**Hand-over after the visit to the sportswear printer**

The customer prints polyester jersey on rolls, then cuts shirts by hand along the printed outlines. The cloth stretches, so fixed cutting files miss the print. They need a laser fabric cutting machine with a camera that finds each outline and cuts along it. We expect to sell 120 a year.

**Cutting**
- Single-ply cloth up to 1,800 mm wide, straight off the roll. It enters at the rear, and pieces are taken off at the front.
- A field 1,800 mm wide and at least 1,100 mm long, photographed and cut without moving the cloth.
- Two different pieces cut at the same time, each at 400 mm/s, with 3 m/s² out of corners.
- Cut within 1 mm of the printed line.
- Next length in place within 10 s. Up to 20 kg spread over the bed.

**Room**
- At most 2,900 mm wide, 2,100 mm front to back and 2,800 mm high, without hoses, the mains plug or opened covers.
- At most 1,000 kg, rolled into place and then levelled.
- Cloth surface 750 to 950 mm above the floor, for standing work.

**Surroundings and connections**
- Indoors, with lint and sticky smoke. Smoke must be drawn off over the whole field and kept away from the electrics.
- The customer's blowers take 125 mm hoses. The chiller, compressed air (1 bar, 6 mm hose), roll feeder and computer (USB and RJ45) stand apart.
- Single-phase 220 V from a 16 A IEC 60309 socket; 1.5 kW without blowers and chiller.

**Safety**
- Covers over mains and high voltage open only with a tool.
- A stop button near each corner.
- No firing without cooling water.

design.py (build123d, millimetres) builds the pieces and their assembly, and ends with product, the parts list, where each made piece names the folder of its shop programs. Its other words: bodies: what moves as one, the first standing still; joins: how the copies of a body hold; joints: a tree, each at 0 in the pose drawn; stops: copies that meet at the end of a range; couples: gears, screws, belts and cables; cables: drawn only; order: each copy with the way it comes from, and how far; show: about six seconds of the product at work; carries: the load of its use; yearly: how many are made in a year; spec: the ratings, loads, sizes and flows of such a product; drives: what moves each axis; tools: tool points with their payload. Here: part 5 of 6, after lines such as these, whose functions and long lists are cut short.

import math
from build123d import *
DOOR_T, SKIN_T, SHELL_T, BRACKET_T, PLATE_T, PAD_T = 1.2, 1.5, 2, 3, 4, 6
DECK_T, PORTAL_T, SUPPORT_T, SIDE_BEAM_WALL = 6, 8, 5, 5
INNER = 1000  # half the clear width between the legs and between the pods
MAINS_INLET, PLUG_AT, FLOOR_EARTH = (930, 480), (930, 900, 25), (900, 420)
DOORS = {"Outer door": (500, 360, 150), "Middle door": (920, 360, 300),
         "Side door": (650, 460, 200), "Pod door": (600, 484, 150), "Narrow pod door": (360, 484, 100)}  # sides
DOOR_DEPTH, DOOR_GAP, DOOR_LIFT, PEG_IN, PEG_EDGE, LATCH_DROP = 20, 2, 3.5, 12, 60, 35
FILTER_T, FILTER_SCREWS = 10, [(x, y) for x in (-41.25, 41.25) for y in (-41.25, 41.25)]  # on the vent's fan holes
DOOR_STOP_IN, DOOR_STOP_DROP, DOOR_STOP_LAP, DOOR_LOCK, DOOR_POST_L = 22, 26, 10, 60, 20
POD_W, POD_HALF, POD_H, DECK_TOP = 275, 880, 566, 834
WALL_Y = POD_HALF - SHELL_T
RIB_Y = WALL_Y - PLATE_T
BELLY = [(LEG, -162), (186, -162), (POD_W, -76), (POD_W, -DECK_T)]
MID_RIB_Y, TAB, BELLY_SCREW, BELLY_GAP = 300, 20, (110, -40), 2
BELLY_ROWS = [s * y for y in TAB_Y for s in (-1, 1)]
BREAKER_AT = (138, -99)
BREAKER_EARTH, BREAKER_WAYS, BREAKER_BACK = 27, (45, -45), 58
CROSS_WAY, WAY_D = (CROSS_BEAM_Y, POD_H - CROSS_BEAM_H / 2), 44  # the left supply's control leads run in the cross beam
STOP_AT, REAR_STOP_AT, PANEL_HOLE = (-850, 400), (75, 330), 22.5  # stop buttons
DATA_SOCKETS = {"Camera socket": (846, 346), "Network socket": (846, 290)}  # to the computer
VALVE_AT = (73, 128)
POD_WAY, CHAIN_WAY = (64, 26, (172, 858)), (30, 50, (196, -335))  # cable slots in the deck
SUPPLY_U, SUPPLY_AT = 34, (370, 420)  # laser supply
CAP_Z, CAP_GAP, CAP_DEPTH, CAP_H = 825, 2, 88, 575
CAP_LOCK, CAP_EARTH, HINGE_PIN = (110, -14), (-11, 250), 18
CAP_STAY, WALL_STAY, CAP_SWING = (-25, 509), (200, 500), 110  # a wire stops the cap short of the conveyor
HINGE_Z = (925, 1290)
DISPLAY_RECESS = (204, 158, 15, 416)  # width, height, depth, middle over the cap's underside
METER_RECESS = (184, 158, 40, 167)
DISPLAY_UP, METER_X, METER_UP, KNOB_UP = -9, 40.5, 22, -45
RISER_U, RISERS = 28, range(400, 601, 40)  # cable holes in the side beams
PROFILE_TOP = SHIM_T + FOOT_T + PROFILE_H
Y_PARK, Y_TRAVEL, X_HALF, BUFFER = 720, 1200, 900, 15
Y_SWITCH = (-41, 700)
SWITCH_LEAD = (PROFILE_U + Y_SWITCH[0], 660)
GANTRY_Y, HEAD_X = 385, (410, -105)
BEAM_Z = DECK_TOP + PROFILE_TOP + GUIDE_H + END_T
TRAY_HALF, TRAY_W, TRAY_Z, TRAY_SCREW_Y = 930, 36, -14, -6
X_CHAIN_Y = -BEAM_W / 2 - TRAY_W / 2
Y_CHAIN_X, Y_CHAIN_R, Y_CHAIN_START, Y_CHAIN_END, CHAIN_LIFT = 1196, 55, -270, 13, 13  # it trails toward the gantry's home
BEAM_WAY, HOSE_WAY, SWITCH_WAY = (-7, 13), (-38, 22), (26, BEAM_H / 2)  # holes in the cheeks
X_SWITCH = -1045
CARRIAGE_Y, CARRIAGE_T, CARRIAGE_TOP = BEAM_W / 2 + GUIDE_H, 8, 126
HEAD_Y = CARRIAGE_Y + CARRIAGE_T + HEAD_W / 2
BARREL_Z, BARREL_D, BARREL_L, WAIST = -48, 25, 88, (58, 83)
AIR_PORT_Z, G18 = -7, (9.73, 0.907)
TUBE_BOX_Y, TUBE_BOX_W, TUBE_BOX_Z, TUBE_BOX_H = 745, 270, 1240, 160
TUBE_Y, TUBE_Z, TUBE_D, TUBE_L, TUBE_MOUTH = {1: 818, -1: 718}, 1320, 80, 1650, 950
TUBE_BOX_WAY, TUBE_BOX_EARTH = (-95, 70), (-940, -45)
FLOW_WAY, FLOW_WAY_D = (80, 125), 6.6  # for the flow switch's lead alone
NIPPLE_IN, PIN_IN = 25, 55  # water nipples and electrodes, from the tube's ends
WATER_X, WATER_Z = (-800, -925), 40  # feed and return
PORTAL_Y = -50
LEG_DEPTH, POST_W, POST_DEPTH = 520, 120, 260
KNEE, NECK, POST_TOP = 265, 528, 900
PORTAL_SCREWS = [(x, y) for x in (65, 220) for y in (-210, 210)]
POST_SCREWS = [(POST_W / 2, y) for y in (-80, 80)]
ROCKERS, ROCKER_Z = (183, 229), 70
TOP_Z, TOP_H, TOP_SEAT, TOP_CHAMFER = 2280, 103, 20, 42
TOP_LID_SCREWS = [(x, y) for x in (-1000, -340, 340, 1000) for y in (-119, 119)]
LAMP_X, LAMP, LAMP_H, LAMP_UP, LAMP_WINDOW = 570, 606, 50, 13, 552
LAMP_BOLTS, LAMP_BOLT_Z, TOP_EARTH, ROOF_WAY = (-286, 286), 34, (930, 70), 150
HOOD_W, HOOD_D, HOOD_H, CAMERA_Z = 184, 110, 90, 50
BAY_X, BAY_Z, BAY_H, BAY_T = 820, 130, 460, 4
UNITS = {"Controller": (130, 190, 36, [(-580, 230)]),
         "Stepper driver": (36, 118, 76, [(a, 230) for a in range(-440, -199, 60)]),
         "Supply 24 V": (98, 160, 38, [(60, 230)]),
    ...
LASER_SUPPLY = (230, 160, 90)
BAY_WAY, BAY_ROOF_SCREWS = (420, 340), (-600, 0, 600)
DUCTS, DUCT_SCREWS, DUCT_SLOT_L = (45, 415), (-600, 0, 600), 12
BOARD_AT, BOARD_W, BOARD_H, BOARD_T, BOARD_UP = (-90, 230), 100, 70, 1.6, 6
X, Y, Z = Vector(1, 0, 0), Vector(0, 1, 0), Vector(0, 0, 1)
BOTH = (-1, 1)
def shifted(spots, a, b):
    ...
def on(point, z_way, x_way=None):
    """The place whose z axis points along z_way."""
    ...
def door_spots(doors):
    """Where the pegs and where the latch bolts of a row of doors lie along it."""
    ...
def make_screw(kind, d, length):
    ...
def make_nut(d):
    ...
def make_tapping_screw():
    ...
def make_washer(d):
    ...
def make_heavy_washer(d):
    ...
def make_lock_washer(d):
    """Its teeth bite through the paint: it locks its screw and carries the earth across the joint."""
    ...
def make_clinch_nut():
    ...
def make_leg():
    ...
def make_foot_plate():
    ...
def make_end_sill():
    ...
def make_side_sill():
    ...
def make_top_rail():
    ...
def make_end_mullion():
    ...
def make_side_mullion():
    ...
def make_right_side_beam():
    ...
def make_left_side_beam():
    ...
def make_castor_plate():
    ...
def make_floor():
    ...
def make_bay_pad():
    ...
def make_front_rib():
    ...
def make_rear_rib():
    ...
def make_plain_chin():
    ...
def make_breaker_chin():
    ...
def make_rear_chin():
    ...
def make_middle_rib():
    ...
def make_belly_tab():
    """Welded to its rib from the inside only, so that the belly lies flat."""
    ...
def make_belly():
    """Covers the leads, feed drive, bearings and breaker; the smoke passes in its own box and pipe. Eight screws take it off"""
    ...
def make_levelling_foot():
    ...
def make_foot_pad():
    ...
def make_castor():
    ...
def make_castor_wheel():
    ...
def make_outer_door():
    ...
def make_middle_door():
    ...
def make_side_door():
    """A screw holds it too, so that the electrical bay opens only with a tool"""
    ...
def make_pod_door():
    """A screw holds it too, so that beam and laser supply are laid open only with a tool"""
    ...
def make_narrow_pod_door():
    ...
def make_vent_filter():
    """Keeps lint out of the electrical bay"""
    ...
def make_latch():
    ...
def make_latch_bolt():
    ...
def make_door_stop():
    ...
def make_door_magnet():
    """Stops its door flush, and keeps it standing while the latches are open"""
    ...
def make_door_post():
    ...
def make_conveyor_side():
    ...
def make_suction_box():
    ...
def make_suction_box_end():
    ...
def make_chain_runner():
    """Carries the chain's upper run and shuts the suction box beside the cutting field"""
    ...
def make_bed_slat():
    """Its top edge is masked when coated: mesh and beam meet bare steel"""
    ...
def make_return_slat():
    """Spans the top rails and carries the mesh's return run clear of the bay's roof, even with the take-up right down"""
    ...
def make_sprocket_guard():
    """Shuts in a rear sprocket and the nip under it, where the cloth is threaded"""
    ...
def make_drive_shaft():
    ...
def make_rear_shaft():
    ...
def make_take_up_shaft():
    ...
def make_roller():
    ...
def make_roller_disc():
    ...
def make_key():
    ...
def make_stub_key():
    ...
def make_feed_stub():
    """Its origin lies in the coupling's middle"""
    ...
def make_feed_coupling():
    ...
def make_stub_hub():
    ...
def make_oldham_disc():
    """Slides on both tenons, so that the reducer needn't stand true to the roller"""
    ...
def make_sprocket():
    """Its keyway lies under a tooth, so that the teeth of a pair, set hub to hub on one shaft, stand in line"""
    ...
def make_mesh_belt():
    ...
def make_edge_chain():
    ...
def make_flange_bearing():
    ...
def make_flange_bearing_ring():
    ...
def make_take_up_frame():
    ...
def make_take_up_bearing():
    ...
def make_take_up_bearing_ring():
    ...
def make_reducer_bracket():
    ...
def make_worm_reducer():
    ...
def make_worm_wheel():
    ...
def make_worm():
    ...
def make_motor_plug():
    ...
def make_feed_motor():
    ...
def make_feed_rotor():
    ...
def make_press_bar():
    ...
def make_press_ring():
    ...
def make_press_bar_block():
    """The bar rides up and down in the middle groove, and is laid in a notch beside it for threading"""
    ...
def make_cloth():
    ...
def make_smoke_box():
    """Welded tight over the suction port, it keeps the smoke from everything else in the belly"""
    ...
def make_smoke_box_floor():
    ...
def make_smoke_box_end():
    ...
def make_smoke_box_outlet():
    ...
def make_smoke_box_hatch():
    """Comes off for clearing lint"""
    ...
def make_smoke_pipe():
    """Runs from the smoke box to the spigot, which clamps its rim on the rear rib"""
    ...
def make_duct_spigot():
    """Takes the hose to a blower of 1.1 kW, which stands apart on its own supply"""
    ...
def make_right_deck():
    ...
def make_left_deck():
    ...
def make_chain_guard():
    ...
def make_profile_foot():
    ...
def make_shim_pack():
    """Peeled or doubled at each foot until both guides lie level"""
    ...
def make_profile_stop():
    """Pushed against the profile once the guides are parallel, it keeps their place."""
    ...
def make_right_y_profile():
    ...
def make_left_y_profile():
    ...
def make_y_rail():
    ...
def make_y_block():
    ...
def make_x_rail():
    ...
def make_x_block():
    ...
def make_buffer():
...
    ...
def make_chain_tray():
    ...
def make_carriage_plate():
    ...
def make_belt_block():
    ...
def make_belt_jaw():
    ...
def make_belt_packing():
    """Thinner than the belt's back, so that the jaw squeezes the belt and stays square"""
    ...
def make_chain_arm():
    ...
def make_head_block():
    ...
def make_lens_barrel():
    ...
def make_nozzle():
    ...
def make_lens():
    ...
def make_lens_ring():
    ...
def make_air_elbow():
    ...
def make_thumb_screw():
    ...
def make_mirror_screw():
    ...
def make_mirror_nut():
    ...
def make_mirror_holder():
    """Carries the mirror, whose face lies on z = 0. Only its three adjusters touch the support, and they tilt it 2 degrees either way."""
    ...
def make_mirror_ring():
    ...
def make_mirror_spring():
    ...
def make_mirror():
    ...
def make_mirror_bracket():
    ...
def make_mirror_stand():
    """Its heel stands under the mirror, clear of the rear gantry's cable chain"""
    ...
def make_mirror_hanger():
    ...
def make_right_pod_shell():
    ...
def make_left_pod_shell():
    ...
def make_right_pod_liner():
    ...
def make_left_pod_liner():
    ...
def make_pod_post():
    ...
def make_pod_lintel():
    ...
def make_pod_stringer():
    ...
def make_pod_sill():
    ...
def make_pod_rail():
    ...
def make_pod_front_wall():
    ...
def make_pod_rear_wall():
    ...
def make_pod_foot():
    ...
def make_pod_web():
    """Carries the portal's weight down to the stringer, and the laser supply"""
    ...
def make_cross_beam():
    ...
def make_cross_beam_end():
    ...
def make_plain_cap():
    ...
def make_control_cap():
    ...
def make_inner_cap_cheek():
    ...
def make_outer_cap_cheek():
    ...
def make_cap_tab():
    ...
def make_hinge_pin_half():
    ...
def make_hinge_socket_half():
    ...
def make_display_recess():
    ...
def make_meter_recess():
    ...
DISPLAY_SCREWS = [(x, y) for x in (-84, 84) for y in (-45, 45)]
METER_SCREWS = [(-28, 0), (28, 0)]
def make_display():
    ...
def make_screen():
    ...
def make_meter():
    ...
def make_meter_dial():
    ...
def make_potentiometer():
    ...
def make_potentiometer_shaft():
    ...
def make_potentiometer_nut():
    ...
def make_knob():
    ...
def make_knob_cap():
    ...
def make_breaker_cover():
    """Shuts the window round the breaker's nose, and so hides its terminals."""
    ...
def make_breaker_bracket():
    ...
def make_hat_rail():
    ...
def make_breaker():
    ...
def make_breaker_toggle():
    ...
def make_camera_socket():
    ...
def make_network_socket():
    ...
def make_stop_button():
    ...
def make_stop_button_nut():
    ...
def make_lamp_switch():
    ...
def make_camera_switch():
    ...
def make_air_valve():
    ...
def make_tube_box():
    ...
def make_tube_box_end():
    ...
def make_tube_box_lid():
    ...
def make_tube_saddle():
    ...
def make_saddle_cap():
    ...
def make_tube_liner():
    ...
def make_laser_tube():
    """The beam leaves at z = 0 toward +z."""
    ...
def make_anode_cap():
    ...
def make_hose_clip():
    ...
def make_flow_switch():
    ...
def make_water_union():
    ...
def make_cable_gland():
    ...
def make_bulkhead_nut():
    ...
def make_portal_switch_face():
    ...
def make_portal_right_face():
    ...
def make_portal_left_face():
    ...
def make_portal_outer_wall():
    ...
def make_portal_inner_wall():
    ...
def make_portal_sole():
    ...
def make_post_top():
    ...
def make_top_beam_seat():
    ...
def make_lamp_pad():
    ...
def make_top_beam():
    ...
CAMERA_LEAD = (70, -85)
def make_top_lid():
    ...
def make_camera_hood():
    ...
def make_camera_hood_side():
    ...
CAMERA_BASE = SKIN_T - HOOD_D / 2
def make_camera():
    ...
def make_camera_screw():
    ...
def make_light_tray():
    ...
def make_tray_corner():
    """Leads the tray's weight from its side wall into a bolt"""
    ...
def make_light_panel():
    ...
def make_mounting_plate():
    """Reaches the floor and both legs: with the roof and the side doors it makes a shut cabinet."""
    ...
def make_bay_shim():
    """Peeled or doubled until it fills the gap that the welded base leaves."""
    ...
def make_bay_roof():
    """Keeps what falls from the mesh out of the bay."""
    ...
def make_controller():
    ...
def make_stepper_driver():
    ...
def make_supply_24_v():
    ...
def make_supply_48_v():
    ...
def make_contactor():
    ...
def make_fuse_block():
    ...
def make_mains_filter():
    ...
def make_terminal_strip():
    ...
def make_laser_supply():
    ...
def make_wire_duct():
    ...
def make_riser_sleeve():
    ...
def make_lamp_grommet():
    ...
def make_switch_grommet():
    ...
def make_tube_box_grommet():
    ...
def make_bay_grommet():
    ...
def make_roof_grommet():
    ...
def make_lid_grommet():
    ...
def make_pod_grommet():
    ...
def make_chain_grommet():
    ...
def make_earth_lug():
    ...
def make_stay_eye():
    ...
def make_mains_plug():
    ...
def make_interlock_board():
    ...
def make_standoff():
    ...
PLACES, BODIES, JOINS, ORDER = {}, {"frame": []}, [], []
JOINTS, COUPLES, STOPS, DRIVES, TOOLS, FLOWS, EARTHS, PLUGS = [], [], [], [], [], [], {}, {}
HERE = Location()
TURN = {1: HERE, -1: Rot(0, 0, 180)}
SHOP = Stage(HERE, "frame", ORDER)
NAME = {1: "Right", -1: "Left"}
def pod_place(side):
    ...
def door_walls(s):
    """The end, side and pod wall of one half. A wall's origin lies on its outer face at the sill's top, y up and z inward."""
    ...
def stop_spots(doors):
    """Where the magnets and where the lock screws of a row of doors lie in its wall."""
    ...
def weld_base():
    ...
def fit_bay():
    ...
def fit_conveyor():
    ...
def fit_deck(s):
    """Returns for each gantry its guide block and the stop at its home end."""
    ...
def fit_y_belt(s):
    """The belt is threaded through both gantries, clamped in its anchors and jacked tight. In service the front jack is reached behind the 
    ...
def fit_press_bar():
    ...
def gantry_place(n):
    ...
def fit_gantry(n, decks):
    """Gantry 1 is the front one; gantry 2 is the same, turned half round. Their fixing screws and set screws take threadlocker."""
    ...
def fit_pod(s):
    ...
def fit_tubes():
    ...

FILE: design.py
def fit_portal():
    for s in (1, -1):
        leg = SHOP.aside(pod_place(s) * Pos(0, s * PORTAL_Y, POD_H))
        sole = leg.put("Portal sole")
        inner = leg.put("Portal inner wall", HERE, -X, weld=sole)
        top = leg.put("Post top", Pos(0, 0, POST_TOP - PORTAL_T), X, weld=inner)
        outer = leg.put("Portal outer wall", Pos(POD_W, 0) * Rot(0, 0, 90), X, weld=[sole, top])
        face = leg.put("Portal switch face" if s > 0 else "Portal right face", Pos(0, -LEG_DEPTH / 2), -Y, weld=[inner, outer, sole, top])
        leg.put("Portal left face", Pos(0, LEG_DEPTH / 2) * TURN[-1], Y, weld=[inner, outer, sole, top])
        SHOP.mount(f"{NAME[s].lower()} portal leg", leg)
        leg = SHOP.within(leg.at)
        leg.screws("Hexagon bolt", 8, 12, "z", -SHELL_T, PORTAL_SCREWS, -1, [-150 * Z, 250 * X], locked=True)
        if s > 0:
            leg.step([leg.copy(piece, on((x, -LEG_DEPTH / 2, ROCKER_Z), -Y), snap=face) for piece, x in zip(("Lamp switch", "Camera switch"), ROCKERS)], -Y)
    top = SHOP.aside(Pos(0, PORTAL_Y, TOP_Z))
    beam = top.put("Top beam")
    for s in BOTH:
        top.put("Top beam seat", TURN[s] * Pos(INNER, 0, TOP_SEAT), s * X, 130, weld=beam)
        pads = [on((k * LAMP_X + x, s * (POST_DEPTH / 2 - SKIN_T), LAMP_UP + LAMP_BOLT_Z), -s * Y, s * X) for k in BOTH for x in LAMP_BOLTS]
        top.step([top.copy("Lamp pad", place, weld=beam) for place in pads], -s * Y, 40, [120 * Z])
    top.earth("top beam", on((TOP_EARTH[0], POST_DEPTH / 2 - SKIN_T, TOP_EARTH[1]), -Y, Z), SKIN_T)
    SHOP.mount("top beam", top)
    top = SHOP.within(top.at)
    top.screws("Hexagon bolt", 8, 16, "z", TOP_SEAT + PLATE_T, [(s * (INNER + x), y) for x, y in POST_SCREWS for s in BOTH], locked=True)
    for e in (1, -1):
        for s in BOTH:
            lamp = top.within(TURN[e] * Pos(s * LAMP_X, -(POST_DEPTH + LAMP) / 2, LAMP_UP))
            welded = lamp.aside()
            tray = welded.put("Light tray")
            welded.step([welded.copy("Tray corner", Pos(k * (LAMP / 2 - SKIN_T), LAMP / 2 - SKIN_T, LAMP_BOLT_Z) * Rot(0, 90 - 90 * k, 0), weld=tray) for k in BOTH])
            lamp.mount(tray.lower(), welded, -Y)
            lamp.put("Light panel", Pos(0, 0, SKIN_T), Z, 100, rests=tray)
            lamp.screws("Hexagon bolt", 6, 16, "y", LAMP / 2 - SKIN_T - BRACKET_T, [(x, LAMP_BOLT_Z) for x in LAMP_BOLTS], -1, [60 * Z], locked=True)
            lamp.put("Lamp grommet", on((0, LAMP / 2 - SKIN_T, LAMP_BOLT_Z), -Y), -Y, 20, press=tray)
    lid = top.aside()
    sheet = lid.put("Top lid")
    hood = lid.put("Camera hood", Pos(0, 0, TOP_H), weld=sheet)
    for s in BOTH:
        lid.put("Camera hood side", Pos(s * (HOOD_W - SKIN_T) / 2, 0, TOP_H), s * X, weld=[hood, sheet])
    lid.put("Lid grommet", Pos(*CAMERA_LEAD, TOP_H), press=sheet)
    lid.put("Camera", Pos(0, 0, TOP_H + CAMERA_Z), -Z, 170)
    lid.put("Camera screw", on((0, -HOOD_D / 2, TOP_H + CAMERA_Z), -Y), -Y, 12)
    top.mount("top lid", lid)
    top.step([top.copy("Tapping screw", Pos(x, y, TOP_H)) for x, y in TOP_LID_SCREWS], Z, 12)


def cap_place(side):
    return Pos(side * (INNER + POD_W / 2), -POD_HALF - CAP_GAP, CAP_Z)


def hinge_place(side, z):
    return Pos(side * (INNER - 7), -POD_HALF - CAP_GAP / 2, z)


def recess_place(recess):
    return on((0, SKIN_T - CAP_DEPTH + recess[2], recess[3]), -Y, X)


def fit_cap(s):
    """With its screw out, a cap swings open as far as its stay lets it."""
    cap = SHOP.aside(cap_place(s))
    face = cap.put("Control cap" if s > 0 else "Plain cap")
    edge = s * (POD_W - SKIN_T) / 2
    inner = cap.put("Inner cap cheek", Pos(-edge, 0), -s * X, weld=face)
    cap.put("Outer cap cheek", Pos(edge, 0), s * X, weld=face)
    cap.step([SHOP.copy("Hinge socket half", hinge_place(s, z), weld=inner) for z in HINGE_Z], -s * X)
    if s > 0:
        display, meters = cap.within(recess_place(DISPLAY_RECESS)), cap.within(recess_place(METER_RECESS))
        display.put("Display recess", HERE, -Z, 100, weld=face)
        meters.put("Meter recess", HERE, -Z, 100, weld=face)
    cap.earth((s, "cap"), on((s * (POD_W / 2 - SKIN_T), *CAP_EARTH), -s * X, -Z), SKIN_T)
    cap.earth((s, "cap stay"), on((s * (POD_W / 2 - SKIN_T), *CAP_STAY), -s * X, Z), SKIN_T, "Stay eye")
    if s > 0:
        display.unit({"Display": None, "Screen": None}, Pos(0, DISPLAY_UP, SKIN_T))
        display.screws("Cap screw", 3, 6, "z", 0, shifted(DISPLAY_SCREWS, 0, DISPLAY_UP), -1)
        for n, x in ((1, -METER_X), (2, METER_X)):
            JOINS.append([*meters.unit({"Meter": None, "Meter dial": None}, Pos(x, METER_UP, SKIN_T), Z, 70), "glue"])  # the dial comes fixed in its meter
            meters.screws("Cap screw", 3, 6, "z", 0, shifted(METER_SCREWS, x, METER_UP), -1)
            pot = meters.within(Pos(x, KNOB_UP))
            parts = pot.unit({"Potentiometer": None, "Potentiometer shaft": f"knob {n}"}, HERE, -Z)
            pot.put("Potentiometer nut", Pos(0, 0, SKIN_T))
            knob = pot.within(body=f"knob {n}").unit({"Knob": None, "Knob cap": None})[0]
            JOINS.append([knob, parts[1], "press"])
            pot.joint(f"current {n}", "hinge", "frame", f"knob {n}", (0, 0, 0), Z, range=[-140, 140], holds_by=parts)
    SHOP.mount(f"{NAME[s].lower()} cap", cap, Z, HINGE_PIN + 3, [-100 * Y])
    SHOP.within(cap.at).screws("Button screw", 5, 8, "z", CAP_H, [(s * CAP_LOCK[0], CAP_LOCK[1])])


def fit_belly(s):
    pod = SHOP.within(pod_place(s))
    pod.put("Belly", HERE, X - Z, 150)
    pod.screws("Button screw", 4, 6, "z", BELLY[0][1], [(BELLY_SCREW[0], y) for y in BELLY_ROWS], -1, locked=True)
    pod.screws("Button screw", 4, 6, "x", POD_W, [(y, BELLY_SCREW[1]) for y in BELLY_ROWS], locked=True)


def hang_doors(place, doors):
    wall, (spots, locks) = SHOP.within(place), stop_spots(doors)
    wall.screws("Cap screw", 3, 6, "y", 0, [(x, PEG_IN) for x in door_spots(doors)[0]])
    magnets = wall.step([wall.copy("Door magnet", on((x, y, DOOR_STOP_IN), -Z)) for x, y in spots], -Z, 30)
    if locks:
        seat = wall.washers(4, "z", DOOR_STOP_IN, locks, -1, [-30 * Z])
        wall.step([wall.copy("Door post", on((x, y, seat), -Z)) for x, y in locks], -Z, 30)
    for (name, at), magnet in zip(doors, magnets):
        _, height, latch = DOORS[name]
        leaf = wall.aside(Pos(at, 0))
        panel = leaf.put(name, Pos(0, (height - DOOR_LIFT) / 2), magnet=magnet)
        leaf.step([leaf.copy("Latch", Pos(s * latch, height - LATCH_DROP), snap=panel) for s in BOTH], Z, 30)
        if name == "Side door" and place.position.X > 0:  # the electrical bay lies behind it
            middle = (height - DOOR_LIFT) / 2
            bolts = shifted(FILTER_SCREWS, 0, middle)
            leaf.put("Vent filter", Pos(0, middle, DOOR_T))
            leaf.screws("Button screw", 4, 16, "z", 0, bolts, -1)
            leaf.nuts(4, "z", DOOR_T + FILTER_T, bolts)
        wall.mount(panel.lower(), leaf, Y, 3.2, [-60 * Z])
        wall.step([wall.copy("Latch bolt", on((at + s * latch, height, PEG_IN), Y)) for s in BOTH], -Y, 29.5, [-60 * Z])
    if locks:
        wall.screws("Button screw", 4, 8, "z", 0, locks, -1, locked=True)


weld_base()
fit_bay()
fit_conveyor()
DECKS = {side: fit_deck(side) for side in (1, -1)}
fit_press_bar()
fit_gantry(1, DECKS)
fit_gantry(2, DECKS)
for pod_side in (1, -1):
    fit_y_belt(pod_side)
    fit_pod(pod_side)
fit_tubes()
fit_portal()
for pod_side in (1, -1):
    fit_belly(pod_side)
    fit_cap(pod_side)
    for door_wall in door_walls(pod_side).values():
        hang_doors(*door_wall)
SHOP.put("Mains plug", on(PLUG_AT, Y), Y)


# Cables and hoses

CABLES, RISEN, LANES = [], {(1, 1): 0, (1, -1): 0, (-1, 1): 0}, {1: 0, -1: 0}
OVER_PIPE, UNDER_BOX = DECK_TOP - 17, DECK_TOP - 102  # the leads' heights in a belly
TRUNK, BRANCH = 9, 6  # 3 x 1.5 mm2 up to the fuses, 3 x 0.75 mm2 behind them
POWER, SIGNAL, HOSE, EARTH = "black rubber", "grey rubber", "white rubber", "#9bb52a rubber"


def cable(d, finish, points, radius=0):
    """A lead along straight runs with rounded corners. A point is (x, y, z) on the frame, or (body, point, its own radius)."""
    bodies, spots, radii = zip(*((p[0], Vector(p[1]), p[2]) if isinstance(p[0], str) else ("frame", Vector(p), 0) for p in points))
    runs = [b - a for a, b in zip(spots, spots[1:])]
    room = [run.length * (0.9 if k in (0, len(runs) - 1) else 0.49) for k, run in enumerate(runs)]
    through = [(bodies[0], spots[0], runs[0])]
    for k in range(1, len(runs)):
        back = min(radii[k] or radius or 3.5 * d, room[k - 1], room[k])
        through += [(bodies[k], spots[k] - back * runs[k - 1].normalized(), runs[k - 1]), (bodies[k], spots[k] + back * runs[k].normalized(), runs[k])]
    through.append((bodies[-1], spots[-1], runs[-1]))
    CABLES.append({"d": d, "finish": finish, "through": [[body, [round(v, 2) for v in at], [round(v, 4) for v in way.normalized()]] for body, at,
                            way in through]})


def terminal(unit, along, depth, end=1):
    """From a terminal on a bay unit's upper (1) or lower (-1) end into the duct there."""
    half = BOARD_H / 2 - 5 if unit == "Interlock board" else UNITS[unit][1] / 2
    return [(BAY_X + depth, along, BAY_Z + BAY_H / 2 + end * half), (BAY_X + depth, along, BAY_Z + DUCTS[end > 0])]


def jumper(d, finish, depth, end, first, second):
    cable(d, finish, [*terminal(*first, depth, end), *terminal(*second, depth, end)[::-1]])


def riser(s, lead, z=OVER_PIPE, end=1, alone=False):
    """On from the upper duct through a side beam's rear (1) or front (-1) end into the belly. Two leads share a sleeve."""
    k = RISEN[s, end]
    RISEN[s, end] += 2 if alone else 1
    y = end * (RISERS[k // 2] + (0 if alone else 9 * (k % 2) - 4.5))
    if s < 0:
        lead = onward(lead, ("x", BAY_X + 70), ("y", BAY_WAY[0] + 7 * (k % 4 - 1.5)), ("z", BAY_Z + BAY_WAY[1] + 7 * (k // 4 - 1)), ("x", BAY_X - 60))
        lead.append((BAY_X - 400, y, lead[-1][2]))
    else:
        lead = onward(lead, ("y", y))
    return onward(lead, ("x", s * (INNER + RISER_U)), ("z", z))


def onward(points, *moves):
    """Goes on by moves such as ("y", 100), each along one axis to that coordinate."""
    points = list(points)
    for axis, value in moves:
        points.append(tuple(value if name == axis else old for name, old in zip("xyz", points[-1])))
    return points


def into_pod(s, start, z):
    """Over the smoke pipe and up through the deck. Each lead gets a lane of its own."""
    u, y = POD_WAY[2]
    LANES[s] += 1
    return onward(riser(s, start), ("x", s * (INNER + u + 32 - 7 * LANES[s])), ("y", y), ("z", z))


def wire_bay():
    cable(3, EARTH, onward([EARTHS["bay"]], ("y", 630), ("z", 335)))
    cable(3, EARTH, onward([EARTHS["base"]], ("y", 620), ("z", 350), ("x", BAY_X + 42)))
    jumper(TRUNK, POWER, 12, -1, ("Terminal strip", 540), ("Mains filter", 480))
    jumper(TRUNK, POWER, 12, -1, ("Mains filter", 440), ("Contactor", 380))
    jumper(TRUNK, POWER, 12, -1, ("Contactor", 340), ("Fuse block", 280))
    jumper(TRUNK, POWER, 26, -1, ("Mains filter", 460), ("Fuse block", 320))
    jumper(BRANCH, POWER, 26, 1, ("Fuse block", 320), ("Supply 24 V", 100))
    jumper(BRANCH, POWER, 12, 1, ("Fuse block", 280), ("Supply 48 V", 220))
    jumper(4, POWER, 30, -1, ("Supply 24 V", 40), ("Controller", -540))
    jumper(4, POWER, 12, -1, ("Supply 24 V", 20), ("Interlock board", -120))
    jumper(4, SIGNAL, 12, -1, ("Interlock board", -100), ("Controller", -560))
    jumper(4, SIGNAL, 12, -1, ("Interlock board", -80), ("Contactor", 360))
    jumper(4, SIGNAL, 12, 1, ("Interlock board", -60), ("Controller", -520))
    for k, (along, _) in enumerate(UNITS["Stepper driver"][3]):
        jumper(5, "red rubber", 10 + 5 * k, -1, ("Supply 48 V", 160 + 20 * (k % 3)), ("Stepper driver", along))
        jumper(4, SIGNAL, 30, 1, ("Controller", -520 - 20 * k), ("Stepper driver", along))

def wire_gantry(n):
    w, drivers, hx = 3 - 2 * n, UNITS["Stepper driver"][3], HEAD_X[n - 1]
    stage = SHOP.within(gantry_place(n))

    def fixed(*points):
        return [tuple(stage.point(*p)) for p in points]

    def riding(*points, body=f"gantry {n}", radius=0):
        return [(body, stage.point(*p), radius) for p in points]

    low, start, mouth_y = DECK_TOP + CHAIN_LIFT - BEAM_Z, GANTRY_Y - Y_CHAIN_START, Y_CHAIN_END - 10
    high, bend = low + 2 * Y_CHAIN_R, mouth_y - (Y_PARK - GANTRY_Y) / 2 - Y_CHAIN_R

    def y_loop(dx, dz):
        x, y, radius = dx - Y_CHAIN_X, bend + dz, Y_CHAIN_R - dz
        return [*riding((x, y, low + dz), body="frame", radius=radius), *riding((x, y, high - dz), radius=radius)]

    def y_chain(lead, dx, dz, *moves):
        x = dx - Y_CHAIN_X
        ramp, entry = fixed((x, start + 90, 0), (x, start + 40, low + dz))
        return [*onward(lead, ("x", ramp[0]), ("y", ramp[1])), entry, *y_loop(dx, dz), *riding(*onward([(x, bend, high - dz)], *moves)[1:])]

    def to_chain(unit, along, depth, dx, dz, *moves):
        return y_chain(riser(-w, terminal(unit, along, depth), OVER_PIPE + dz, w), dx, dz, *moves)

    cable(18, "black plastic", [*fixed((-Y_CHAIN_X, start - 10, low)), *y_loop(0, 0), *riding((-Y_CHAIN_X, mouth_y, high))])
    y_plug, x_plug = ((stage.at.inverse() * Pos(PLUGS[f"{axis}{n} rotor"])).position for axis in "yx")
    cable(5, POWER, to_chain("Stepper driver", drivers[2 * n - 2][0], 18, -3.5, -3.5,
                             ("y", 54), ("x", -1157), ("z", y_plug.Z), ("x", y_plug.X), ("y", y_plug.Y)))
    cable(5, POWER, to_chain("Stepper driver", drivers[2 * n - 1][0], 18, -3.5, 3.5,
                             ("y", 36), ("z", 9), ("y", -11), ("x", 1172), ("y", -70), ("z", x_plug.Z), ("x", x_plug.X), ("y", x_plug.Y)))
    cable(3, SIGNAL, to_chain("Controller", -520 - 20 * n, 12, 3.5, -3.5,
                              ("y", 47), ("x", -1172), ("z", SWITCH_WAY[1]), ("y", SWITCH_WAY[0]), ("x", X_SWITCH - 17)))

    floor, top, turn = TRAY_Z + SKIN_T + 13, CARRIAGE_TOP - 13, (w * 1120 + hx) / 2
    loop = riding((turn, X_CHAIN_Y, floor), (turn, X_CHAIN_Y, top), (hx + 10 * w, X_CHAIN_Y, top), body=f"head {n}")
    cable(18, "black plastic", [*riding((10 * w, X_CHAIN_Y, floor)), *loop])
    valve = (-w * (INNER + VALVE_AT[0] + 30), WALL_Y - 19, DECK_TOP + VALVE_AT[1])
    air = onward([valve], ("x", -w * (INNER + 140)), ("z", DECK_TOP + 6), ("y", w * (135 - Y_CHAIN_START)))
    over = [(-1192.5, *HOSE_WAY), (-1020, *HOSE_WAY)] if w > 0 else [(-1192.5, -3, 14), (1180, -3, 14), (1180, *HOSE_WAY), (1020, *HOSE_WAY)]
    round_head = [(hx - 55, X_CHAIN_Y, top), (hx - 55, 10, top - 5), (hx + 70, 10, top - 5)] if w > 0 else [(hx + 70, X_CHAIN_Y, top)]
    mouth = (hx + BARREL_D / 2 + 16, HEAD_Y, BARREL_Z + AIR_PORT_Z + 18)
    cable(6, HOSE, [*y_chain(air, 3.5, 3.5, ("y", 40), ("z", 1)), *riding(*over, (-w * (TRAY_HALF + 5), X_CHAIN_Y, floor), (10 * w, X_CHAIN_Y, floor))])
    cable(6, HOSE, [*riding((10 * w, X_CHAIN_Y, floor)), *loop,
                    *riding((hx - 28 * w, X_CHAIN_Y, top), *round_head, (hx + 70, HEAD_Y, top - 5), (hx + 70, HEAD_Y, 30),
                                                                      (*mouth[:2], -8), mouth, body=f"head {n}")], 60)


def wire_pod(s):
    supply_end, way_y, way_z = SUPPLY_AT[0] + LASER_SUPPLY[0] / 2, TUBE_BOX_Y + TUBE_BOX_WAY[0], TUBE_BOX_Z + TUBE_BOX_WAY[1]
    supply_front, stud = supply_end - LASER_SUPPLY[0], EARTHS[s, 0]
    cable(3, EARTH, onward(into_pod(s, terminal("Terminal strip", 570 + 10 * s, 12), stud[2] - 28), ("y", stud[1]), ("x", stud[0]), ("z", stud[2])))
    stud = EARTHS[s, "cap"]
    cable(3, EARTH, onward([EARTHS[s, 2]], ("z", 1165), ("x", s * (INNER + 120)), ("y", stud[1]), ("x", stud[0]), ("z", stud[2])))
    cable(BRANCH, POWER, onward(into_pod(s, terminal("Fuse block", 300, 19 + 7 * s), 1220), ("y", 540), ("x", s * (INNER + 80)), ("y", supply_end)))
    cable(4, SIGNAL, onward(into_pod(s, terminal("Interlock board", -80 + 10 * s, 12), 1200), ("y", 540), ("x", s * (INNER + 80)), ("y", supply_end)))
    cable(4, SIGNAL, onward(into_pod(s, terminal("Controller", -630 + 10 * s, 12), DECK_TOP + VALVE_AT[1] - 10), ("x", s * (INNER + VALVE_AT[0] + 30))))
    button = (s * (INNER + REAR_STOP_AT[0]), POD_HALF - 40, DECK_TOP + REAR_STOP_AT[1] - 5)
    cable(4, SIGNAL, onward(into_pod(s, terminal("Interlock board", -110 - 10 * s, 12), button[2] + 10), ("y", 810), ("x", button[0]), ("y", button[1])))
    cable(4, SIGNAL, onward([button], ("y", 800), ("x", s * (INNER + 168)), ("y", STOP_AT[0]), ("z", DECK_TOP + STOP_AT[1]), ("x", s * (INNER + POD_W - 40))))
    anode = s * (TUBE_L - TUBE_MOUTH - PIN_IN)
    cable(6, "red rubber", onward([(s * (INNER + 70), supply_end, way_z)], ("y", way_y + 12), ("x", anode), ("z", TUBE_Z + 58), ("y", TUBE_Y[-s]),
                            ("z", TUBE_Z + 30)))

    # cathode, meter and supply in series; the trimmer's leads run beside them. The slack that lets the cap open isn't drawn
    x, z, lane = INNER + POD_W / 2 + s * METER_X, CAP_Z + METER_RECESS[3], INNER + 140 + 5 * s
    for k, (height, back) in enumerate((z + up + e * 7, back) for up, back in ((METER_UP, -912), (KNOB_UP, -914.5)) for e in (1, -1)):
        lead = onward([(x, back, height)], ("y", -900 + 5 * k), ("z", 1120 - 8 * k), ("x", lane))
        if k == 0:
            lead = onward(lead, ("y", way_y + 4), ("z", way_z + 9 * s))
            cable(3, POWER, onward(lead, ("x", -s * (TUBE_MOUTH - PIN_IN)), ("z", TUBE_Z + 50), ("y", TUBE_Y[-s]), ("z", TUBE_Z + 30)))
        else:
            lead = onward(lead, ("y", (supply_front - 60 if s > 0 else CROSS_WAY[0]) + 6 * (2 - k)), ("z", DECK_TOP + CROSS_WAY[1]))
            cable(3, SIGNAL, onward(lead, ("x", s * (INNER + 90 + 10 * k)), ("z", DECK_TOP + SUPPLY_AT[1]), ("y", supply_front)))
    if s < 0:
        stud = EARTHS["tube box"]
        cable(3, EARTH, onward([EARTHS[s, 1]], ("z", 1150), ("x", -INNER - 155), ("z", way_z + 12), ("y", way_y), ("x", stud[0]), ("z", stud[2]), ("y", stud[1])))
        flow = into_pod(s, terminal("Interlock board", -80, 12), TUBE_BOX_Z + FLOW_WAY[1])
        cable(3, SIGNAL, onward(flow, ("y", TUBE_BOX_Y + FLOW_WAY[0]), ("x", WATER_X[1]), ("y", 868), ("z", TUBE_BOX_Z + WATER_Z + 6)))
    else:
        cable(5, SIGNAL, onward(into_pod(s, terminal("Controller", -560, 21), 1135), ("y", -900), ("z", CAP_Z + DISPLAY_RECESS[3]), ("y", -927)))


def wire_portal():
    z, back, lamp_z, post = DECK_TOP + POD_H + ROCKER_Z, PORTAL_Y - LEG_DEPTH / 2 + 22, TOP_Z + LAMP_UP + LAMP_BOLT_Z, INNER + POST_W / 2
    red, green, reach = INNER + ROCKERS[0], INNER + ROCKERS[1], (POST_DEPTH + LAMP) / 2 - 230
    feed = onward(into_pod(1, terminal("Fuse block", 320, 12), 1150), ("y", PORTAL_Y), ("z", z - 8), ("y", PORTAL_Y - 80))
    cable(5, POWER, [*feed, (red, back + 60, z - 8), (red, back, z - 8)])
    cable(4, POWER, onward([(red, back, z)], ("y", back + 25), ("x", green), ("y", back)))
    cable(5, POWER, onward([(red, back, z + 8)], ("y", PORTAL_Y), ("x", post), ("z", lamp_z), ("x", LAMP_X + 3), ("y", PORTAL_Y - reach)))
    cable(5, POWER, onward([(LAMP_X + 3, PORTAL_Y + reach, lamp_z)], ("y", PORTAL_Y + 105), ("x", 3 - LAMP_X), ("y", PORTAL_Y + reach)))
    for s in BOTH:
        cable(5, POWER, onward([(s * LAMP_X - 3, PORTAL_Y - reach, lamp_z)], ("y", PORTAL_Y + reach)))
    stud = EARTHS["top beam"]
    cable(3, EARTH, onward([EARTHS[1, 1]], ("z", 1150), ("x", INNER + ROOF_WAY - 12), ("y", PORTAL_Y + 5), ("z", z + 70), ("x", post - 10), ("z", TOP_Z + 36),
                           ("x", stud[0]), ("y", stud[1]), ("z", stud[2])))
    (usb_y, usb_z), (net_y, net_z), sockets = *DATA_SOCKETS.values(), INNER + POD_W - 30
    network = into_pod(1, terminal("Controller", -580, 21), DECK_TOP + net_z - 60)
    cable(5, SIGNAL, onward([*network, (network[-1][0], net_y, DECK_TOP + net_z)], ("x", sockets)))
    usb = onward([(sockets, usb_y, DECK_TOP + usb_z)], ("x", INNER + 145), ("y", PORTAL_Y + 10), ("z", z + 40), ("x", post))
    mains = onward([(green, back, z + 8)], ("y", PORTAL_Y - 10), ("x", post))
    for lead, k in ((usb, 4), (mains, -4)):
        y, lid = PORTAL_Y + CAMERA_LEAD[1] + k, TOP_Z + TOP_H
        rise = onward(lead, ("z", lamp_z + 20), ("x", 200), ("y", y), ("x", CAMERA_LEAD[0] + k), ("z", lid + 25))
        arch = [(30 + k, y, lid + HOOD_H + 12 + k), (0, y, lid + HOOD_H + 12 + k)]
        cable(4, POWER, onward([*rise, *arch], ("z", lid + CAMERA_Z + 18 + k), ("y", PORTAL_Y + CAMERA_BASE)), 22)


def wire_breaker():
    """The plug's lead ends on the breaker; a second lead brings the switched mains back to the bay."""
    x, y, z, stud = INNER + BREAKER_AT[0], 30 - RIB_Y, DECK_TOP + BREAKER_AT[1], EARTHS["breaker"]
    cable(3, EARTH, onward(riser(1, terminal("Terminal strip", 600, 12), stud[2], -1), ("x", x + 50), ("y", stud[1]), ("x", stud[0])))
    supply = onward([PLUG_AT], ("y", MAINS_INLET[1]), ("z", BAY_Z + BAY_H - 15))
    cable(TRUNK, POWER, onward(riser(1, supply, z + BREAKER_WAYS[0], -1, True), ("x", x), ("y", y)))
    switched = riser(1, terminal("Terminal strip", 540, 26), z + 20, -1, True)
    cable(TRUNK, POWER, onward(switched, ("x", x), ("y", -720), ("z", z + BREAKER_WAYS[1]), ("y", y)))


def wire_switch(s):
    lead = riser(s, terminal("Controller", -530 + 10 * s, 21), UNDER_BOX)
    cable(3, SIGNAL, onward([*lead, (s * (INNER + SWITCH_LEAD[0]), s * SWITCH_LEAD[1], UNDER_BOX)], ("z", DECK_TOP + PROFILE_TOP + 8),
                            ("y", s * (Y_SWITCH[1] - 17))))


def wire_feed():
    x, y, z = PLUGS["feed rotor"]
    lead = onward(riser(-1, terminal("Stepper driver", UNITS["Stepper driver"][3][4][0], 18), UNDER_BOX), ("x", -INNER - 72), ("y", -380))
    cable(6, POWER, [*lead, (x, y + 70, z), (x, y, z)])


def stay_cap(s):
    """The wire hangs slack in the shut cap, and is taut when that has swung open."""
    hinge, wall, cap = hinge_place(s, 0).position, EARTHS[s, "wall stay"], EARTHS[s, "cap stay"]
    length = (hinge + (Vector(cap) - hinge).rotate(Axis.Z, -s * CAP_SWING) - Vector(wall)).length
    radius = math.dist(wall, cap) / 2
    low = wall[2] - radius - (length - math.pi * radius) / 2
    cable(2, "stainless steel", [wall, (*wall[:2], low), (*cap[:2], low), cap], radius)


def plumb_tubes():
    barb, water_z, over, nipple = TUBE_BOX_Y + TUBE_BOX_W / 2 - 26, TUBE_BOX_Z + WATER_Z, TUBE_Z + 70, TUBE_Z + 30
    inlet, outlet = TUBE_L - TUBE_MOUTH - NIPPLE_IN, TUBE_MOUTH - NIPPLE_IN
    cable(12, HOSE, onward([(WATER_X[0], barb, water_z)], ("y", TUBE_Y[1] - 3), ("z", over), ("x", -inlet), ("z", nipple)))
    cable(12, HOSE, onward([(outlet, TUBE_Y[1], nipple)], ("z", over), ("y", TUBE_Y[-1]), ("x", inlet), ("z", nipple)))
    cable(12, HOSE, onward([(-outlet, TUBE_Y[-1], nipple)], ("z", over), ("y", 800), ("z", water_z), ("y", barb)))


wire_bay()
wire_switch(-1)
wire_feed()
wire_gantry(1)
wire_gantry(2)
wire_breaker()
for pod_side in (1, -1):
    wire_pod(pod_side)
    stay_cap(pod_side)
wire_portal()
wire_switch(1)
plumb_tubes()


def copies(piece, shape):
    return [place * shape for place in PLACES[piece]]


if __name__ == "__main__":
    assembly = Compound(children=[
        *copies("Tapping screw", make_tapping_screw()),  # Tapping screw
        *copies("Clinch nut", make_clinch_nut()),  # Clinch nut
        *copies("Leg", make_leg()),  # Leg
        *copies("Foot plate", make_foot_plate()),  # Foot plate
        *copies("End sill", make_end_sill()),  # End sill
        *copies("Side sill", make_side_sill()),  # Side sill
        *copies("Top rail", make_top_rail()),  # Top rail
        *copies("End mullion", make_end_mullion()),  # End mullion
        *copies("Side mullion", make_side_mullion()),  # Side mullion
        *copies("Right side beam", make_right_side_beam()),  # Right side beam
        *copies("Left side beam", make_left_side_beam()),  # Left side beam
        *copies("Castor plate", make_castor_plate()),  # Castor plate
        *copies("Floor", make_floor()),  # Floor
        *copies("Bay pad", make_bay_pad()),  # Bay pad
        *copies("Front rib", make_front_rib()),  # Front rib
        *copies("Rear rib", make_rear_rib()),  # Rear rib
        *copies("Plain chin", make_plain_chin()),  # Plain chin
        *copies("Breaker chin", make_breaker_chin()),  # Breaker chin
        *copies("Rear chin", make_rear_chin()),  # Rear chin
        *copies("Middle rib", make_middle_rib()),  # Middle rib
        *copies("Belly tab", make_belly_tab()),  # Belly tab
        *copies("Belly", make_belly()),  # Belly
        *copies("Levelling foot", make_levelling_foot()),  # Levelling foot
        *copies("Foot pad", make_foot_pad()),  # Foot pad
        *copies("Castor", make_castor()),  # Castor
        *copies("Castor wheel", make_castor_wheel()),  # Castor wheel
        *copies("Outer door", make_outer_door()),  # Outer door
        *copies("Middle door", make_middle_door()),  # Middle door
        *copies("Side door", make_side_door()),  # Side door
        *copies("Pod door", make_pod_door()),  # Pod door
        *copies("Narrow pod door", make_narrow_pod_door()),  # Narrow pod door
        *copies("Vent filter", make_vent_filter()),  # Vent filter
        *copies("Latch", make_latch()),  # Latch
        *copies("Latch bolt", make_latch_bolt()),  # Latch bolt
        *copies("Door stop", make_door_stop()),  # Door stop
        *copies("Door magnet", make_door_magnet()),  # Door magnet
        *copies("Door post", make_door_post()),  # Door post
        *copies("Conveyor side", make_conveyor_side()),  # Conveyor side
        *copies("Suction box", make_suction_box()),  # Suction box
        *copies("Suction box end", make_suction_box_end()),  # Suction box end
        *copies("Chain runner", make_chain_runner()),  # Chain runner
        *copies("Bed slat", make_bed_slat()),  # Bed slat
        *copies("Return slat", make_return_slat()),  # Return slat
        *copies("Sprocket guard", make_sprocket_guard()),  # Sprocket guard
        *copies("Drive shaft", make_drive_shaft()),  # Drive shaft
        *copies("Rear shaft", make_rear_shaft()),  # Rear shaft
        *copies("Take-up shaft", make_take_up_shaft()),  # Take-up shaft
        *copies("Roller", make_roller()),  # Roller
        *copies("Roller disc", make_roller_disc()),  # Roller disc
        *copies("Key", make_key()),  # Key
        *copies("Stub key", make_stub_key()),  # Stub key
        *copies("Feed stub", make_feed_stub()),  # Feed stub
        *copies("Feed coupling", make_feed_coupling()),  # Feed coupling
        *copies("Stub hub", make_stub_hub()),  # Stub hub
        *copies("Oldham disc", make_oldham_disc()),  # Oldham disc
        *copies("Sprocket", make_sprocket()),  # Sprocket
        *copies("Mesh belt", make_mesh_belt()),  # Mesh belt
        *copies("Edge chain", make_edge_chain()),  # Edge chain
        *copies("Flange bearing", make_flange_bearing()),  # Flange bearing
        *copies("Flange bearing ring", make_flange_bearing_ring()),  # Flange bearing ring
        *copies("Take-up frame", make_take_up_frame()),  # Take-up frame
        *copies("Take-up bearing", make_take_up_bearing()),  # Take-up bearing
        *copies("Take-up bearing ring", make_take_up_bearing_ring()),  # Take-up bearing ring
        *copies("Reducer bracket", make_reducer_bracket()),  # Reducer bracket
        *copies("Worm reducer", make_worm_reducer()),  # Worm reducer
        *copies("Worm wheel", make_worm_wheel()),  # Worm wheel
        *copies("Worm", make_worm()),  # Worm
        *copies("Motor plug", make_motor_plug()),  # Motor plug
        *copies("Feed motor", make_feed_motor()),  # Feed motor
        *copies("Feed rotor", make_feed_rotor()),  # Feed rotor
        *copies("Press bar", make_press_bar()),  # Press bar
        *copies("Press ring", make_press_ring()),  # Press ring
        *copies("Press bar block", make_press_bar_block()),  # Press bar block
        *copies("Cloth", make_cloth()),  # Cloth
        *copies("Smoke box", make_smoke_box()),  # Smoke box
        *copies("Smoke box floor", make_smoke_box_floor()),  # Smoke box floor
        *copies("Smoke box end", make_smoke_box_end()),  # Smoke box end
        *copies("Smoke box outlet", make_smoke_box_outlet()),  # Smoke box outlet
        *copies("Smoke box hatch", make_smoke_box_hatch()),  # Smoke box hatch
        *copies("Smoke pipe", make_smoke_pipe()),  # Smoke pipe
        *copies("Duct spigot", make_duct_spigot()),  # Duct spigot
        *copies("Right deck", make_right_deck()),  # Right deck
        *copies("Left deck", make_left_deck()),  # Left deck
        *copies("Chain guard", make_chain_guard()),  # Chain guard
        *copies("Profile foot", make_profile_foot()),  # Profile foot
        *copies("Shim pack", make_shim_pack()),  # Shim pack
        *copies("Profile stop", make_profile_stop()),  # Profile stop
        *copies("Right Y profile", make_right_y_profile()),  # Right Y profile
        *copies("Left Y profile", make_left_y_profile()),  # Left Y profile
        *copies("Y rail", make_y_rail()),  # Y rail
        *copies("Y block", make_y_block()),  # Y block
        *copies("X rail", make_x_rail()),  # X rail
        *copies("X block", make_x_block()),  # X block
        *copies("Buffer", make_buffer()),  # Buffer
        *copies("End stop", make_end_stop()),  # End stop
        *copies("Home flag", make_home_flag()),  # Home flag
        *copies("Home switch", make_home_switch()),  # Home switch
        *copies("Y belt", make_y_belt()),  # Y belt
        *copies("Y belt loop", make_y_belt_loop()),  # Y belt loop
        *copies("Y belt anchor", make_y_belt_anchor()),  # Y belt anchor
        *copies("Y belt clamp", make_y_belt_clamp()),  # Y belt clamp
        *copies("Chain anchor", make_chain_anchor()),  # Chain anchor
        *copies("Gantry beam", make_gantry_beam()),  # Gantry beam
        *copies("Long end plate", make_long_end_plate()),  # Long end plate
        *copies("Short end plate", make_short_end_plate()),  # Short end plate
        *copies("Dowel", make_dowel()),  # Dowel
        *copies("Motor cheek", make_motor_cheek()),  # Motor cheek
        *copies("Chain bracket", make_chain_bracket()),  # Chain bracket
        *copies("Gearbox cheek", make_gearbox_cheek()),  # Gearbox cheek
        *copies("Gearbox plate", make_gearbox_plate()),  # Gearbox plate
        *copies("Shaft hanger", make_shaft_hanger()),  # Shaft hanger
        *copies("Bearing outer ring", make_bearing_outer_ring()),  # Bearing outer ring
        *copies("Bearing inner ring", make_bearing_inner_ring()),  # Bearing inner ring
        *copies("Cross shaft", make_cross_shaft()),  # Cross shaft
        *copies("Long stub shaft", make_long_stub_shaft()),  # Long stub shaft
        *copies("Short stub shaft", make_short_stub_shaft()),  # Short stub shaft
        *copies("Coupling", make_coupling()),  # Coupling
        *copies("Belt pulley", make_belt_pulley()),  # Belt pulley
        *copies("Large pulley", make_large_pulley()),  # Large pulley
        *copies("Small pulley", make_small_pulley()),  # Small pulley
        *copies("Reduction belt", make_reduction_belt()),  # Reduction belt
        *copies("Belt guard", make_belt_guard()),  # Belt guard
        *copies("Spacer", make_spacer()),  # Spacer
        *copies("Belt roller", make_belt_roller()),  # Belt roller
        *copies("Roller stud", make_roller_stud()),  # Roller stud
        *copies("Axis motor", make_axis_motor()),  # Axis motor
        *copies("Axis rotor", make_axis_rotor()),  # Axis rotor
        *copies("Encoder", make_encoder()),  # Encoder
        *copies("Gearbox", make_gearbox()),  # Gearbox
        *copies("Gearbox output", make_gearbox_output()),  # Gearbox output
        *copies("Gearbox input", make_gearbox_input()),  # Gearbox input
        *copies("X belt", make_x_belt()),  # X belt
        *copies("Idler pulley", make_idler_pulley()),  # Idler pulley
        *copies("Idler sleeve", make_idler_sleeve()),  # Idler sleeve
        *copies("Tension block", make_tension_block()),  # Tension block
        *copies("Chain tray", make_chain_tray()),  # Chain tray
        *copies("Carriage plate", make_carriage_plate()),  # Carriage plate
        *copies("Belt block", make_belt_block()),  # Belt block
        *copies("Belt jaw", make_belt_jaw()),  # Belt jaw
        *copies("Belt packing", make_belt_packing()),  # Belt packing
        *copies("Chain arm", make_chain_arm()),  # Chain arm
        *copies("Head block", make_head_block()),  # Head block
        *copies("Lens barrel", make_lens_barrel()),  # Lens barrel
        *copies("Nozzle", make_nozzle()),  # Nozzle
        *copies("Lens", make_lens()),  # Lens
        *copies("Lens ring", make_lens_ring()),  # Lens ring
        *copies("Air elbow", make_air_elbow()),  # Air elbow
        *copies("Thumb screw", make_thumb_screw()),  # Thumb screw
        *copies("Mirror screw", make_mirror_screw()),  # Mirror screw
        *copies("Mirror nut", make_mirror_nut()),  # Mirror nut
        *copies("Mirror holder", make_mirror_holder()),  # Mirror holder
        *copies("Mirror ring", make_mirror_ring()),  # Mirror ring
        *copies("Mirror spring", make_mirror_spring()),  # Mirror spring
        *copies("Mirror", make_mirror()),  # Mirror
        *copies("Mirror bracket", make_mirror_bracket()),  # Mirror bracket
        *copies("Mirror stand", make_mirror_stand()),  # Mirror stand
        *copies("Mirror hanger", make_mirror_hanger()),  # Mirror hanger
        *copies("Right pod shell", make_right_pod_shell()),  # Right pod shell
        *copies("Left pod shell", make_left_pod_shell()),  # Left pod shell
        *copies("Right pod liner", make_right_pod_liner()),  # Right pod liner
        *copies("Left pod liner", make_left_pod_liner()),  # Left pod liner
        *copies("Pod post", make_pod_post()),  # Pod post
        *copies("Pod lintel", make_pod_lintel()),  # Pod lintel
        *copies("Pod stringer", make_pod_stringer()),  # Pod stringer
        *copies("Pod sill", make_pod_sill()),  # Pod sill
        *copies("Pod rail", make_pod_rail()),  # Pod rail
        *copies("Pod front wall", make_pod_front_wall()),  # Pod front wall
        *copies("Pod rear wall", make_pod_rear_wall()),  # Pod rear wall
        *copies("Pod foot", make_pod_foot()),  # Pod foot
        *copies("Pod web", make_pod_web()),  # Pod web
        *copies("Cross beam", make_cross_beam()),  # Cross beam
        *copies("Cross beam end", make_cross_beam_end()),  # Cross beam end
        *copies("Plain cap", make_plain_cap()),  # Plain cap
        *copies("Control cap", make_control_cap()),  # Control cap
        *copies("Inner cap cheek", make_inner_cap_cheek()),  # Inner cap cheek
        *copies("Outer cap cheek", make_outer_cap_cheek()),  # Outer cap cheek
        *copies("Cap tab", make_cap_tab()),  # Cap tab
        *copies("Hinge pin half", make_hinge_pin_half()),  # Hinge pin half
        *copies("Hinge socket half", make_hinge_socket_half()),  # Hinge socket half
        *copies("Display recess", make_display_recess()),  # Display recess
        *copies("Meter recess", make_meter_recess()),  # Meter recess
        *copies("Display", make_display()),  # Display
        *copies("Screen", make_screen()),  # Screen
        *copies("Meter", make_meter()),  # Meter
        *copies("Meter dial", make_meter_dial()),  # Meter dial
        *copies("Potentiometer", make_potentiometer()),  # Potentiometer
        *copies("Potentiometer shaft", make_potentiometer_shaft()),  # Potentiometer shaft
        *copies("Potentiometer nut", make_potentiometer_nut()),  # Potentiometer nut
        *copies("Knob", make_knob()),  # Knob
        *copies("Knob cap", make_knob_cap()),  # Knob cap
        *copies("Breaker cover", make_breaker_cover()),  # Breaker cover
        *copies("Breaker bracket", make_breaker_bracket()),  # Breaker bracket
        *copies("Hat rail", make_hat_rail()),  # Hat rail
        *copies("Breaker", make_breaker()),  # Breaker
        *copies("Breaker toggle", make_breaker_toggle()),  # Breaker toggle
        *copies("Camera socket", make_camera_socket()),  # Camera socket
        *copies("Network socket", make_network_socket()),  # Network socket
        *copies("Stop button", make_stop_button()),  # Stop button
        *copies("Stop button nut", make_stop_button_nut()),  # Stop button nut
        *copies("Lamp switch", make_lamp_switch()),  # Lamp switch
        *copies("Camera switch", make_camera_switch()),  # Camera switch
        *copies("Air valve", make_air_valve()),  # Air valve
        *copies("Tube box", make_tube_box()),  # Tube box
        *copies("Tube box end", make_tube_box_end()),  # Tube box end
        *copies("Tube box lid", make_tube_box_lid()),  # Tube box lid
        *copies("Tube saddle", make_tube_saddle()),  # Tube saddle
        *copies("Saddle cap", make_saddle_cap()),  # Saddle cap
        *copies("Tube liner", make_tube_liner()),  # Tube liner
        *copies("Laser tube", make_laser_tube()),  # Laser tube
        *copies("Anode cap", make_anode_cap()),  # Anode cap
        *copies("Hose clip", make_hose_clip()),  # Hose clip
        *copies("Flow switch", make_flow_switch()),  # Flow switch
        *copies("Water union", make_water_union()),  # Water union
        *copies("Cable gland", make_cable_gland()),  # Cable gland
        *copies("Bulkhead nut", make_bulkhead_nut()),  # Bulkhead nut
        *copies("Portal switch face", make_portal_switch_face()),  # Portal switch face
        *copies("Portal right face", make_portal_right_face()),  # Portal right face
        *copies("Portal left face", make_portal_left_face()),  # Portal left face
        *copies("Portal outer wall", make_portal_outer_wall()),  # Portal outer wall
        *copies("Portal inner wall", make_portal_inner_wall()),  # Portal inner wall
        *copies("Portal sole", make_portal_sole()),  # Portal sole
        *copies("Post top", make_post_top()),  # Post top
        *copies("Top beam seat", make_top_beam_seat()),  # Top beam seat
        *copies("Lamp pad", make_lamp_pad()),  # Lamp pad
        *copies("Top beam", make_top_beam()),  # Top beam
        *copies("Top lid", make_top_lid()),  # Top lid
        *copies("Camera hood", make_camera_hood()),  # Camera hood
        *copies("Camera hood side", make_camera_hood_side()),  # Camera hood side
        *copies("Camera", make_camera()),  # Camera
        *copies("Camera screw", make_camera_screw()),  # Camera screw
        *copies("Light tray", make_light_tray()),  # Light tray
        *copies("Tray corner", make_tray_corner()),  # Tray corner
        *copies("Light panel", make_light_panel()),  # Light panel
        *copies("Mounting plate", make_mounting_plate()),  # Mounting plate
        *copies("Bay shim", make_bay_shim()),  # Bay shim
        *copies("Bay roof", make_bay_roof()),  # Bay roof
        *copies("Controller", make_controller()),  # Controller
        *copies("Stepper driver", make_stepper_driver()),  # Stepper driver
        *copies("Supply 24 V", make_supply_24_v()),  # Supply 24 V
        *copies("Supply 48 V", make_supply_48_v()),  # Supply 48 V
        *copies("Contactor", make_contactor()),  # Contactor
        *copies("Fuse block", make_fuse_block()),  # Fuse block
        *copies("Mains filter", make_mains_filter()),  # Mains filter
        *copies("Terminal strip", make_terminal_strip()),  # Terminal strip
        *copies("Laser supply", make_laser_supply()),  # Laser supply
        *copies("Wire duct", make_wire_duct()),  # Wire duct
        *copies("Riser sleeve", make_riser_sleeve()),  # Riser sleeve

        *copies("Lamp grommet", make_lamp_grommet()),  # Lamp grommet
        *copies("Switch grommet", make_switch_grommet()),  # Switch grommet
        *copies("Tube box grommet", make_tube_box_grommet()),  # Tube box grommet
        *copies("Bay grommet", make_bay_grommet()),  # Bay grommet
        *copies("Roof grommet", make_roof_grommet()),  # Roof grommet
        *copies("Lid grommet", make_lid_grommet()),  # Lid grommet
        *copies("Pod grommet", make_pod_grommet()),  # Pod grommet
        *copies("Chain grommet", make_chain_grommet()),  # Chain grommet
        *copies("Earth lug", make_earth_lug()),  # Earth lug
        *copies("Stay eye", make_stay_eye()),  # Stay eye
        *copies("Mains plug", make_mains_plug()),  # Mains plug
        *copies("Interlock board", make_interlock_board()),  # Interlock board
        *copies("Standoff", make_standoff()),  # Standoff
        *copies("Button screw M4x8", make_screw("Button screw", 4, 8)),  # Button screw M4x8
        *copies("Nut M4", make_nut(4)),  # Nut M4
        *copies("Nut M16", make_nut(16)),  # Nut M16
        *copies("Lock washer M8", make_lock_washer(8)),  # Lock washer M8
        *copies("Hexagon bolt M8x16", make_screw("Hexagon bolt", 8, 16)),  # Hexagon bolt M8x16
        *copies("Cap screw M3x6", make_screw("Cap screw", 3, 6)),  # Cap screw M3x6
        *copies("Button screw M4x6", make_screw("Button screw", 4, 6)),  # Button screw M4x6
        *copies("Cap screw M4x6", make_screw("Cap screw", 4, 6)),  # Cap screw M4x6
        *copies("Lock washer M6", make_lock_washer(6)),  # Lock washer M6
        *copies("Lock washer M5", make_lock_washer(5)),  # Lock washer M5
        *copies("Button screw M5x8", make_screw("Button screw", 5, 8)),  # Button screw M5x8
        *copies("Lock washer M4", make_lock_washer(4)),  # Lock washer M4
        *copies("Button screw M4x16", make_screw("Button screw", 4, 16)),  # Button screw M4x16
        *copies("Set screw M6x8", make_screw("Set screw", 6, 8)),  # Set screw M6x8
        *copies("Set screw M6x5", make_screw("Set screw", 6, 5)),  # Set screw M6x5
        *copies("Set screw M6x45", make_screw("Set screw", 6, 45)),  # Set screw M6x45
        *copies("Cap screw M5x20", make_screw("Cap screw", 5, 20)),  # Cap screw M5x20
        *copies("Cap screw M10x30", make_screw("Cap screw", 10, 30)),  # Cap screw M10x30
        *copies("Nut M10", make_nut(10)),  # Nut M10
        *copies("Cap screw M6x12", make_screw("Cap screw", 6, 12)),  # Cap screw M6x12
        *copies("Cap screw M6x16", make_screw("Cap screw", 6, 16)),  # Cap screw M6x16
        *copies("Heavy washer M5", make_heavy_washer(5)),  # Heavy washer M5
        *copies("Cap screw M5x12", make_screw("Cap screw", 5, 12)),  # Cap screw M5x12
        *copies("Cap screw M5x16", make_screw("Cap screw", 5, 16)),  # Cap screw M5x16
        *copies("Button screw M6x16", make_screw("Button screw", 6, 16)),  # Button screw M6x16
        *copies("Button screw M5x55", make_screw("Button screw", 5, 55)),  # Button screw M5x55
        *copies("Heavy washer M4", make_heavy_washer(4)),  # Heavy washer M4
        *copies("Cap screw M4x50", make_screw("Cap screw", 4, 50)),  # Cap screw M4x50
        *copies("Cap screw M4x16", make_screw("Cap screw", 4, 16)),  # Cap screw M4x16
        *copies("Button screw M6x20", make_screw("Button screw", 6, 20)),  # Button screw M6x20
        *copies("Cap screw M3x16", make_screw("Cap screw", 3, 16)),  # Cap screw M3x16
        *copies("Cap screw M3x25", make_screw("Cap screw", 3, 25)),  # Cap screw M3x25
        *copies("Button screw M5x12", make_screw("Button screw", 5, 12)),  # Button screw M5x12
        *copies("Cap screw M4x10", make_screw("Cap screw", 4, 10)),  # Cap screw M4x10
        *copies("Cap screw M8x40", make_screw("Cap screw", 8, 40)),  # Cap screw M8x40
        *copies("Button screw M4x10", make_screw("Button screw", 4, 10)),  # Button screw M4x10
        *copies("Cap screw M4x12", make_screw("Cap screw", 4, 12)),  # Cap screw M4x12
        *copies("Set screw M4x6", make_screw("Set screw", 4, 6)),  # Set screw M4x6
        *copies("Cap screw M4x20", make_screw("Cap screw", 4, 20)),  # Cap screw M4x20
        *copies("Washer M4", make_washer(4)),  # Washer M4
        *copies("Cap screw M5x90", make_screw("Cap screw", 5, 90)),  # Cap screw M5x90
        *copies("Cap screw M4x40", make_screw("Cap screw", 4, 40)),  # Cap screw M4x40
        *copies("Cap screw M4x45", make_screw("Cap screw", 4, 45)),  # Cap screw M4x45
        *copies("Set screw M5x30", make_screw("Set screw", 5, 30)),  # Set screw M5x30
        *copies("Set screw M5x8", make_screw("Set screw", 5, 8)),  # Set screw M5x8
        *copies("Cap screw M5x10", make_screw("Cap screw", 5, 10)),  # Cap screw M5x10
        *copies("Cap screw M6x10", make_screw("Cap screw", 6, 10)),  # Cap screw M6x10
        *copies("Cap screw M4x60", make_screw("Cap screw", 4, 60)),  # Cap screw M4x60
        *copies("Hexagon bolt M8x12", make_screw("Hexagon bolt", 8, 12)),  # Hexagon bolt M8x12
        *copies("Hexagon bolt M6x16", make_screw("Hexagon bolt", 6, 16)),  # Hexagon bolt M6x16
    ])
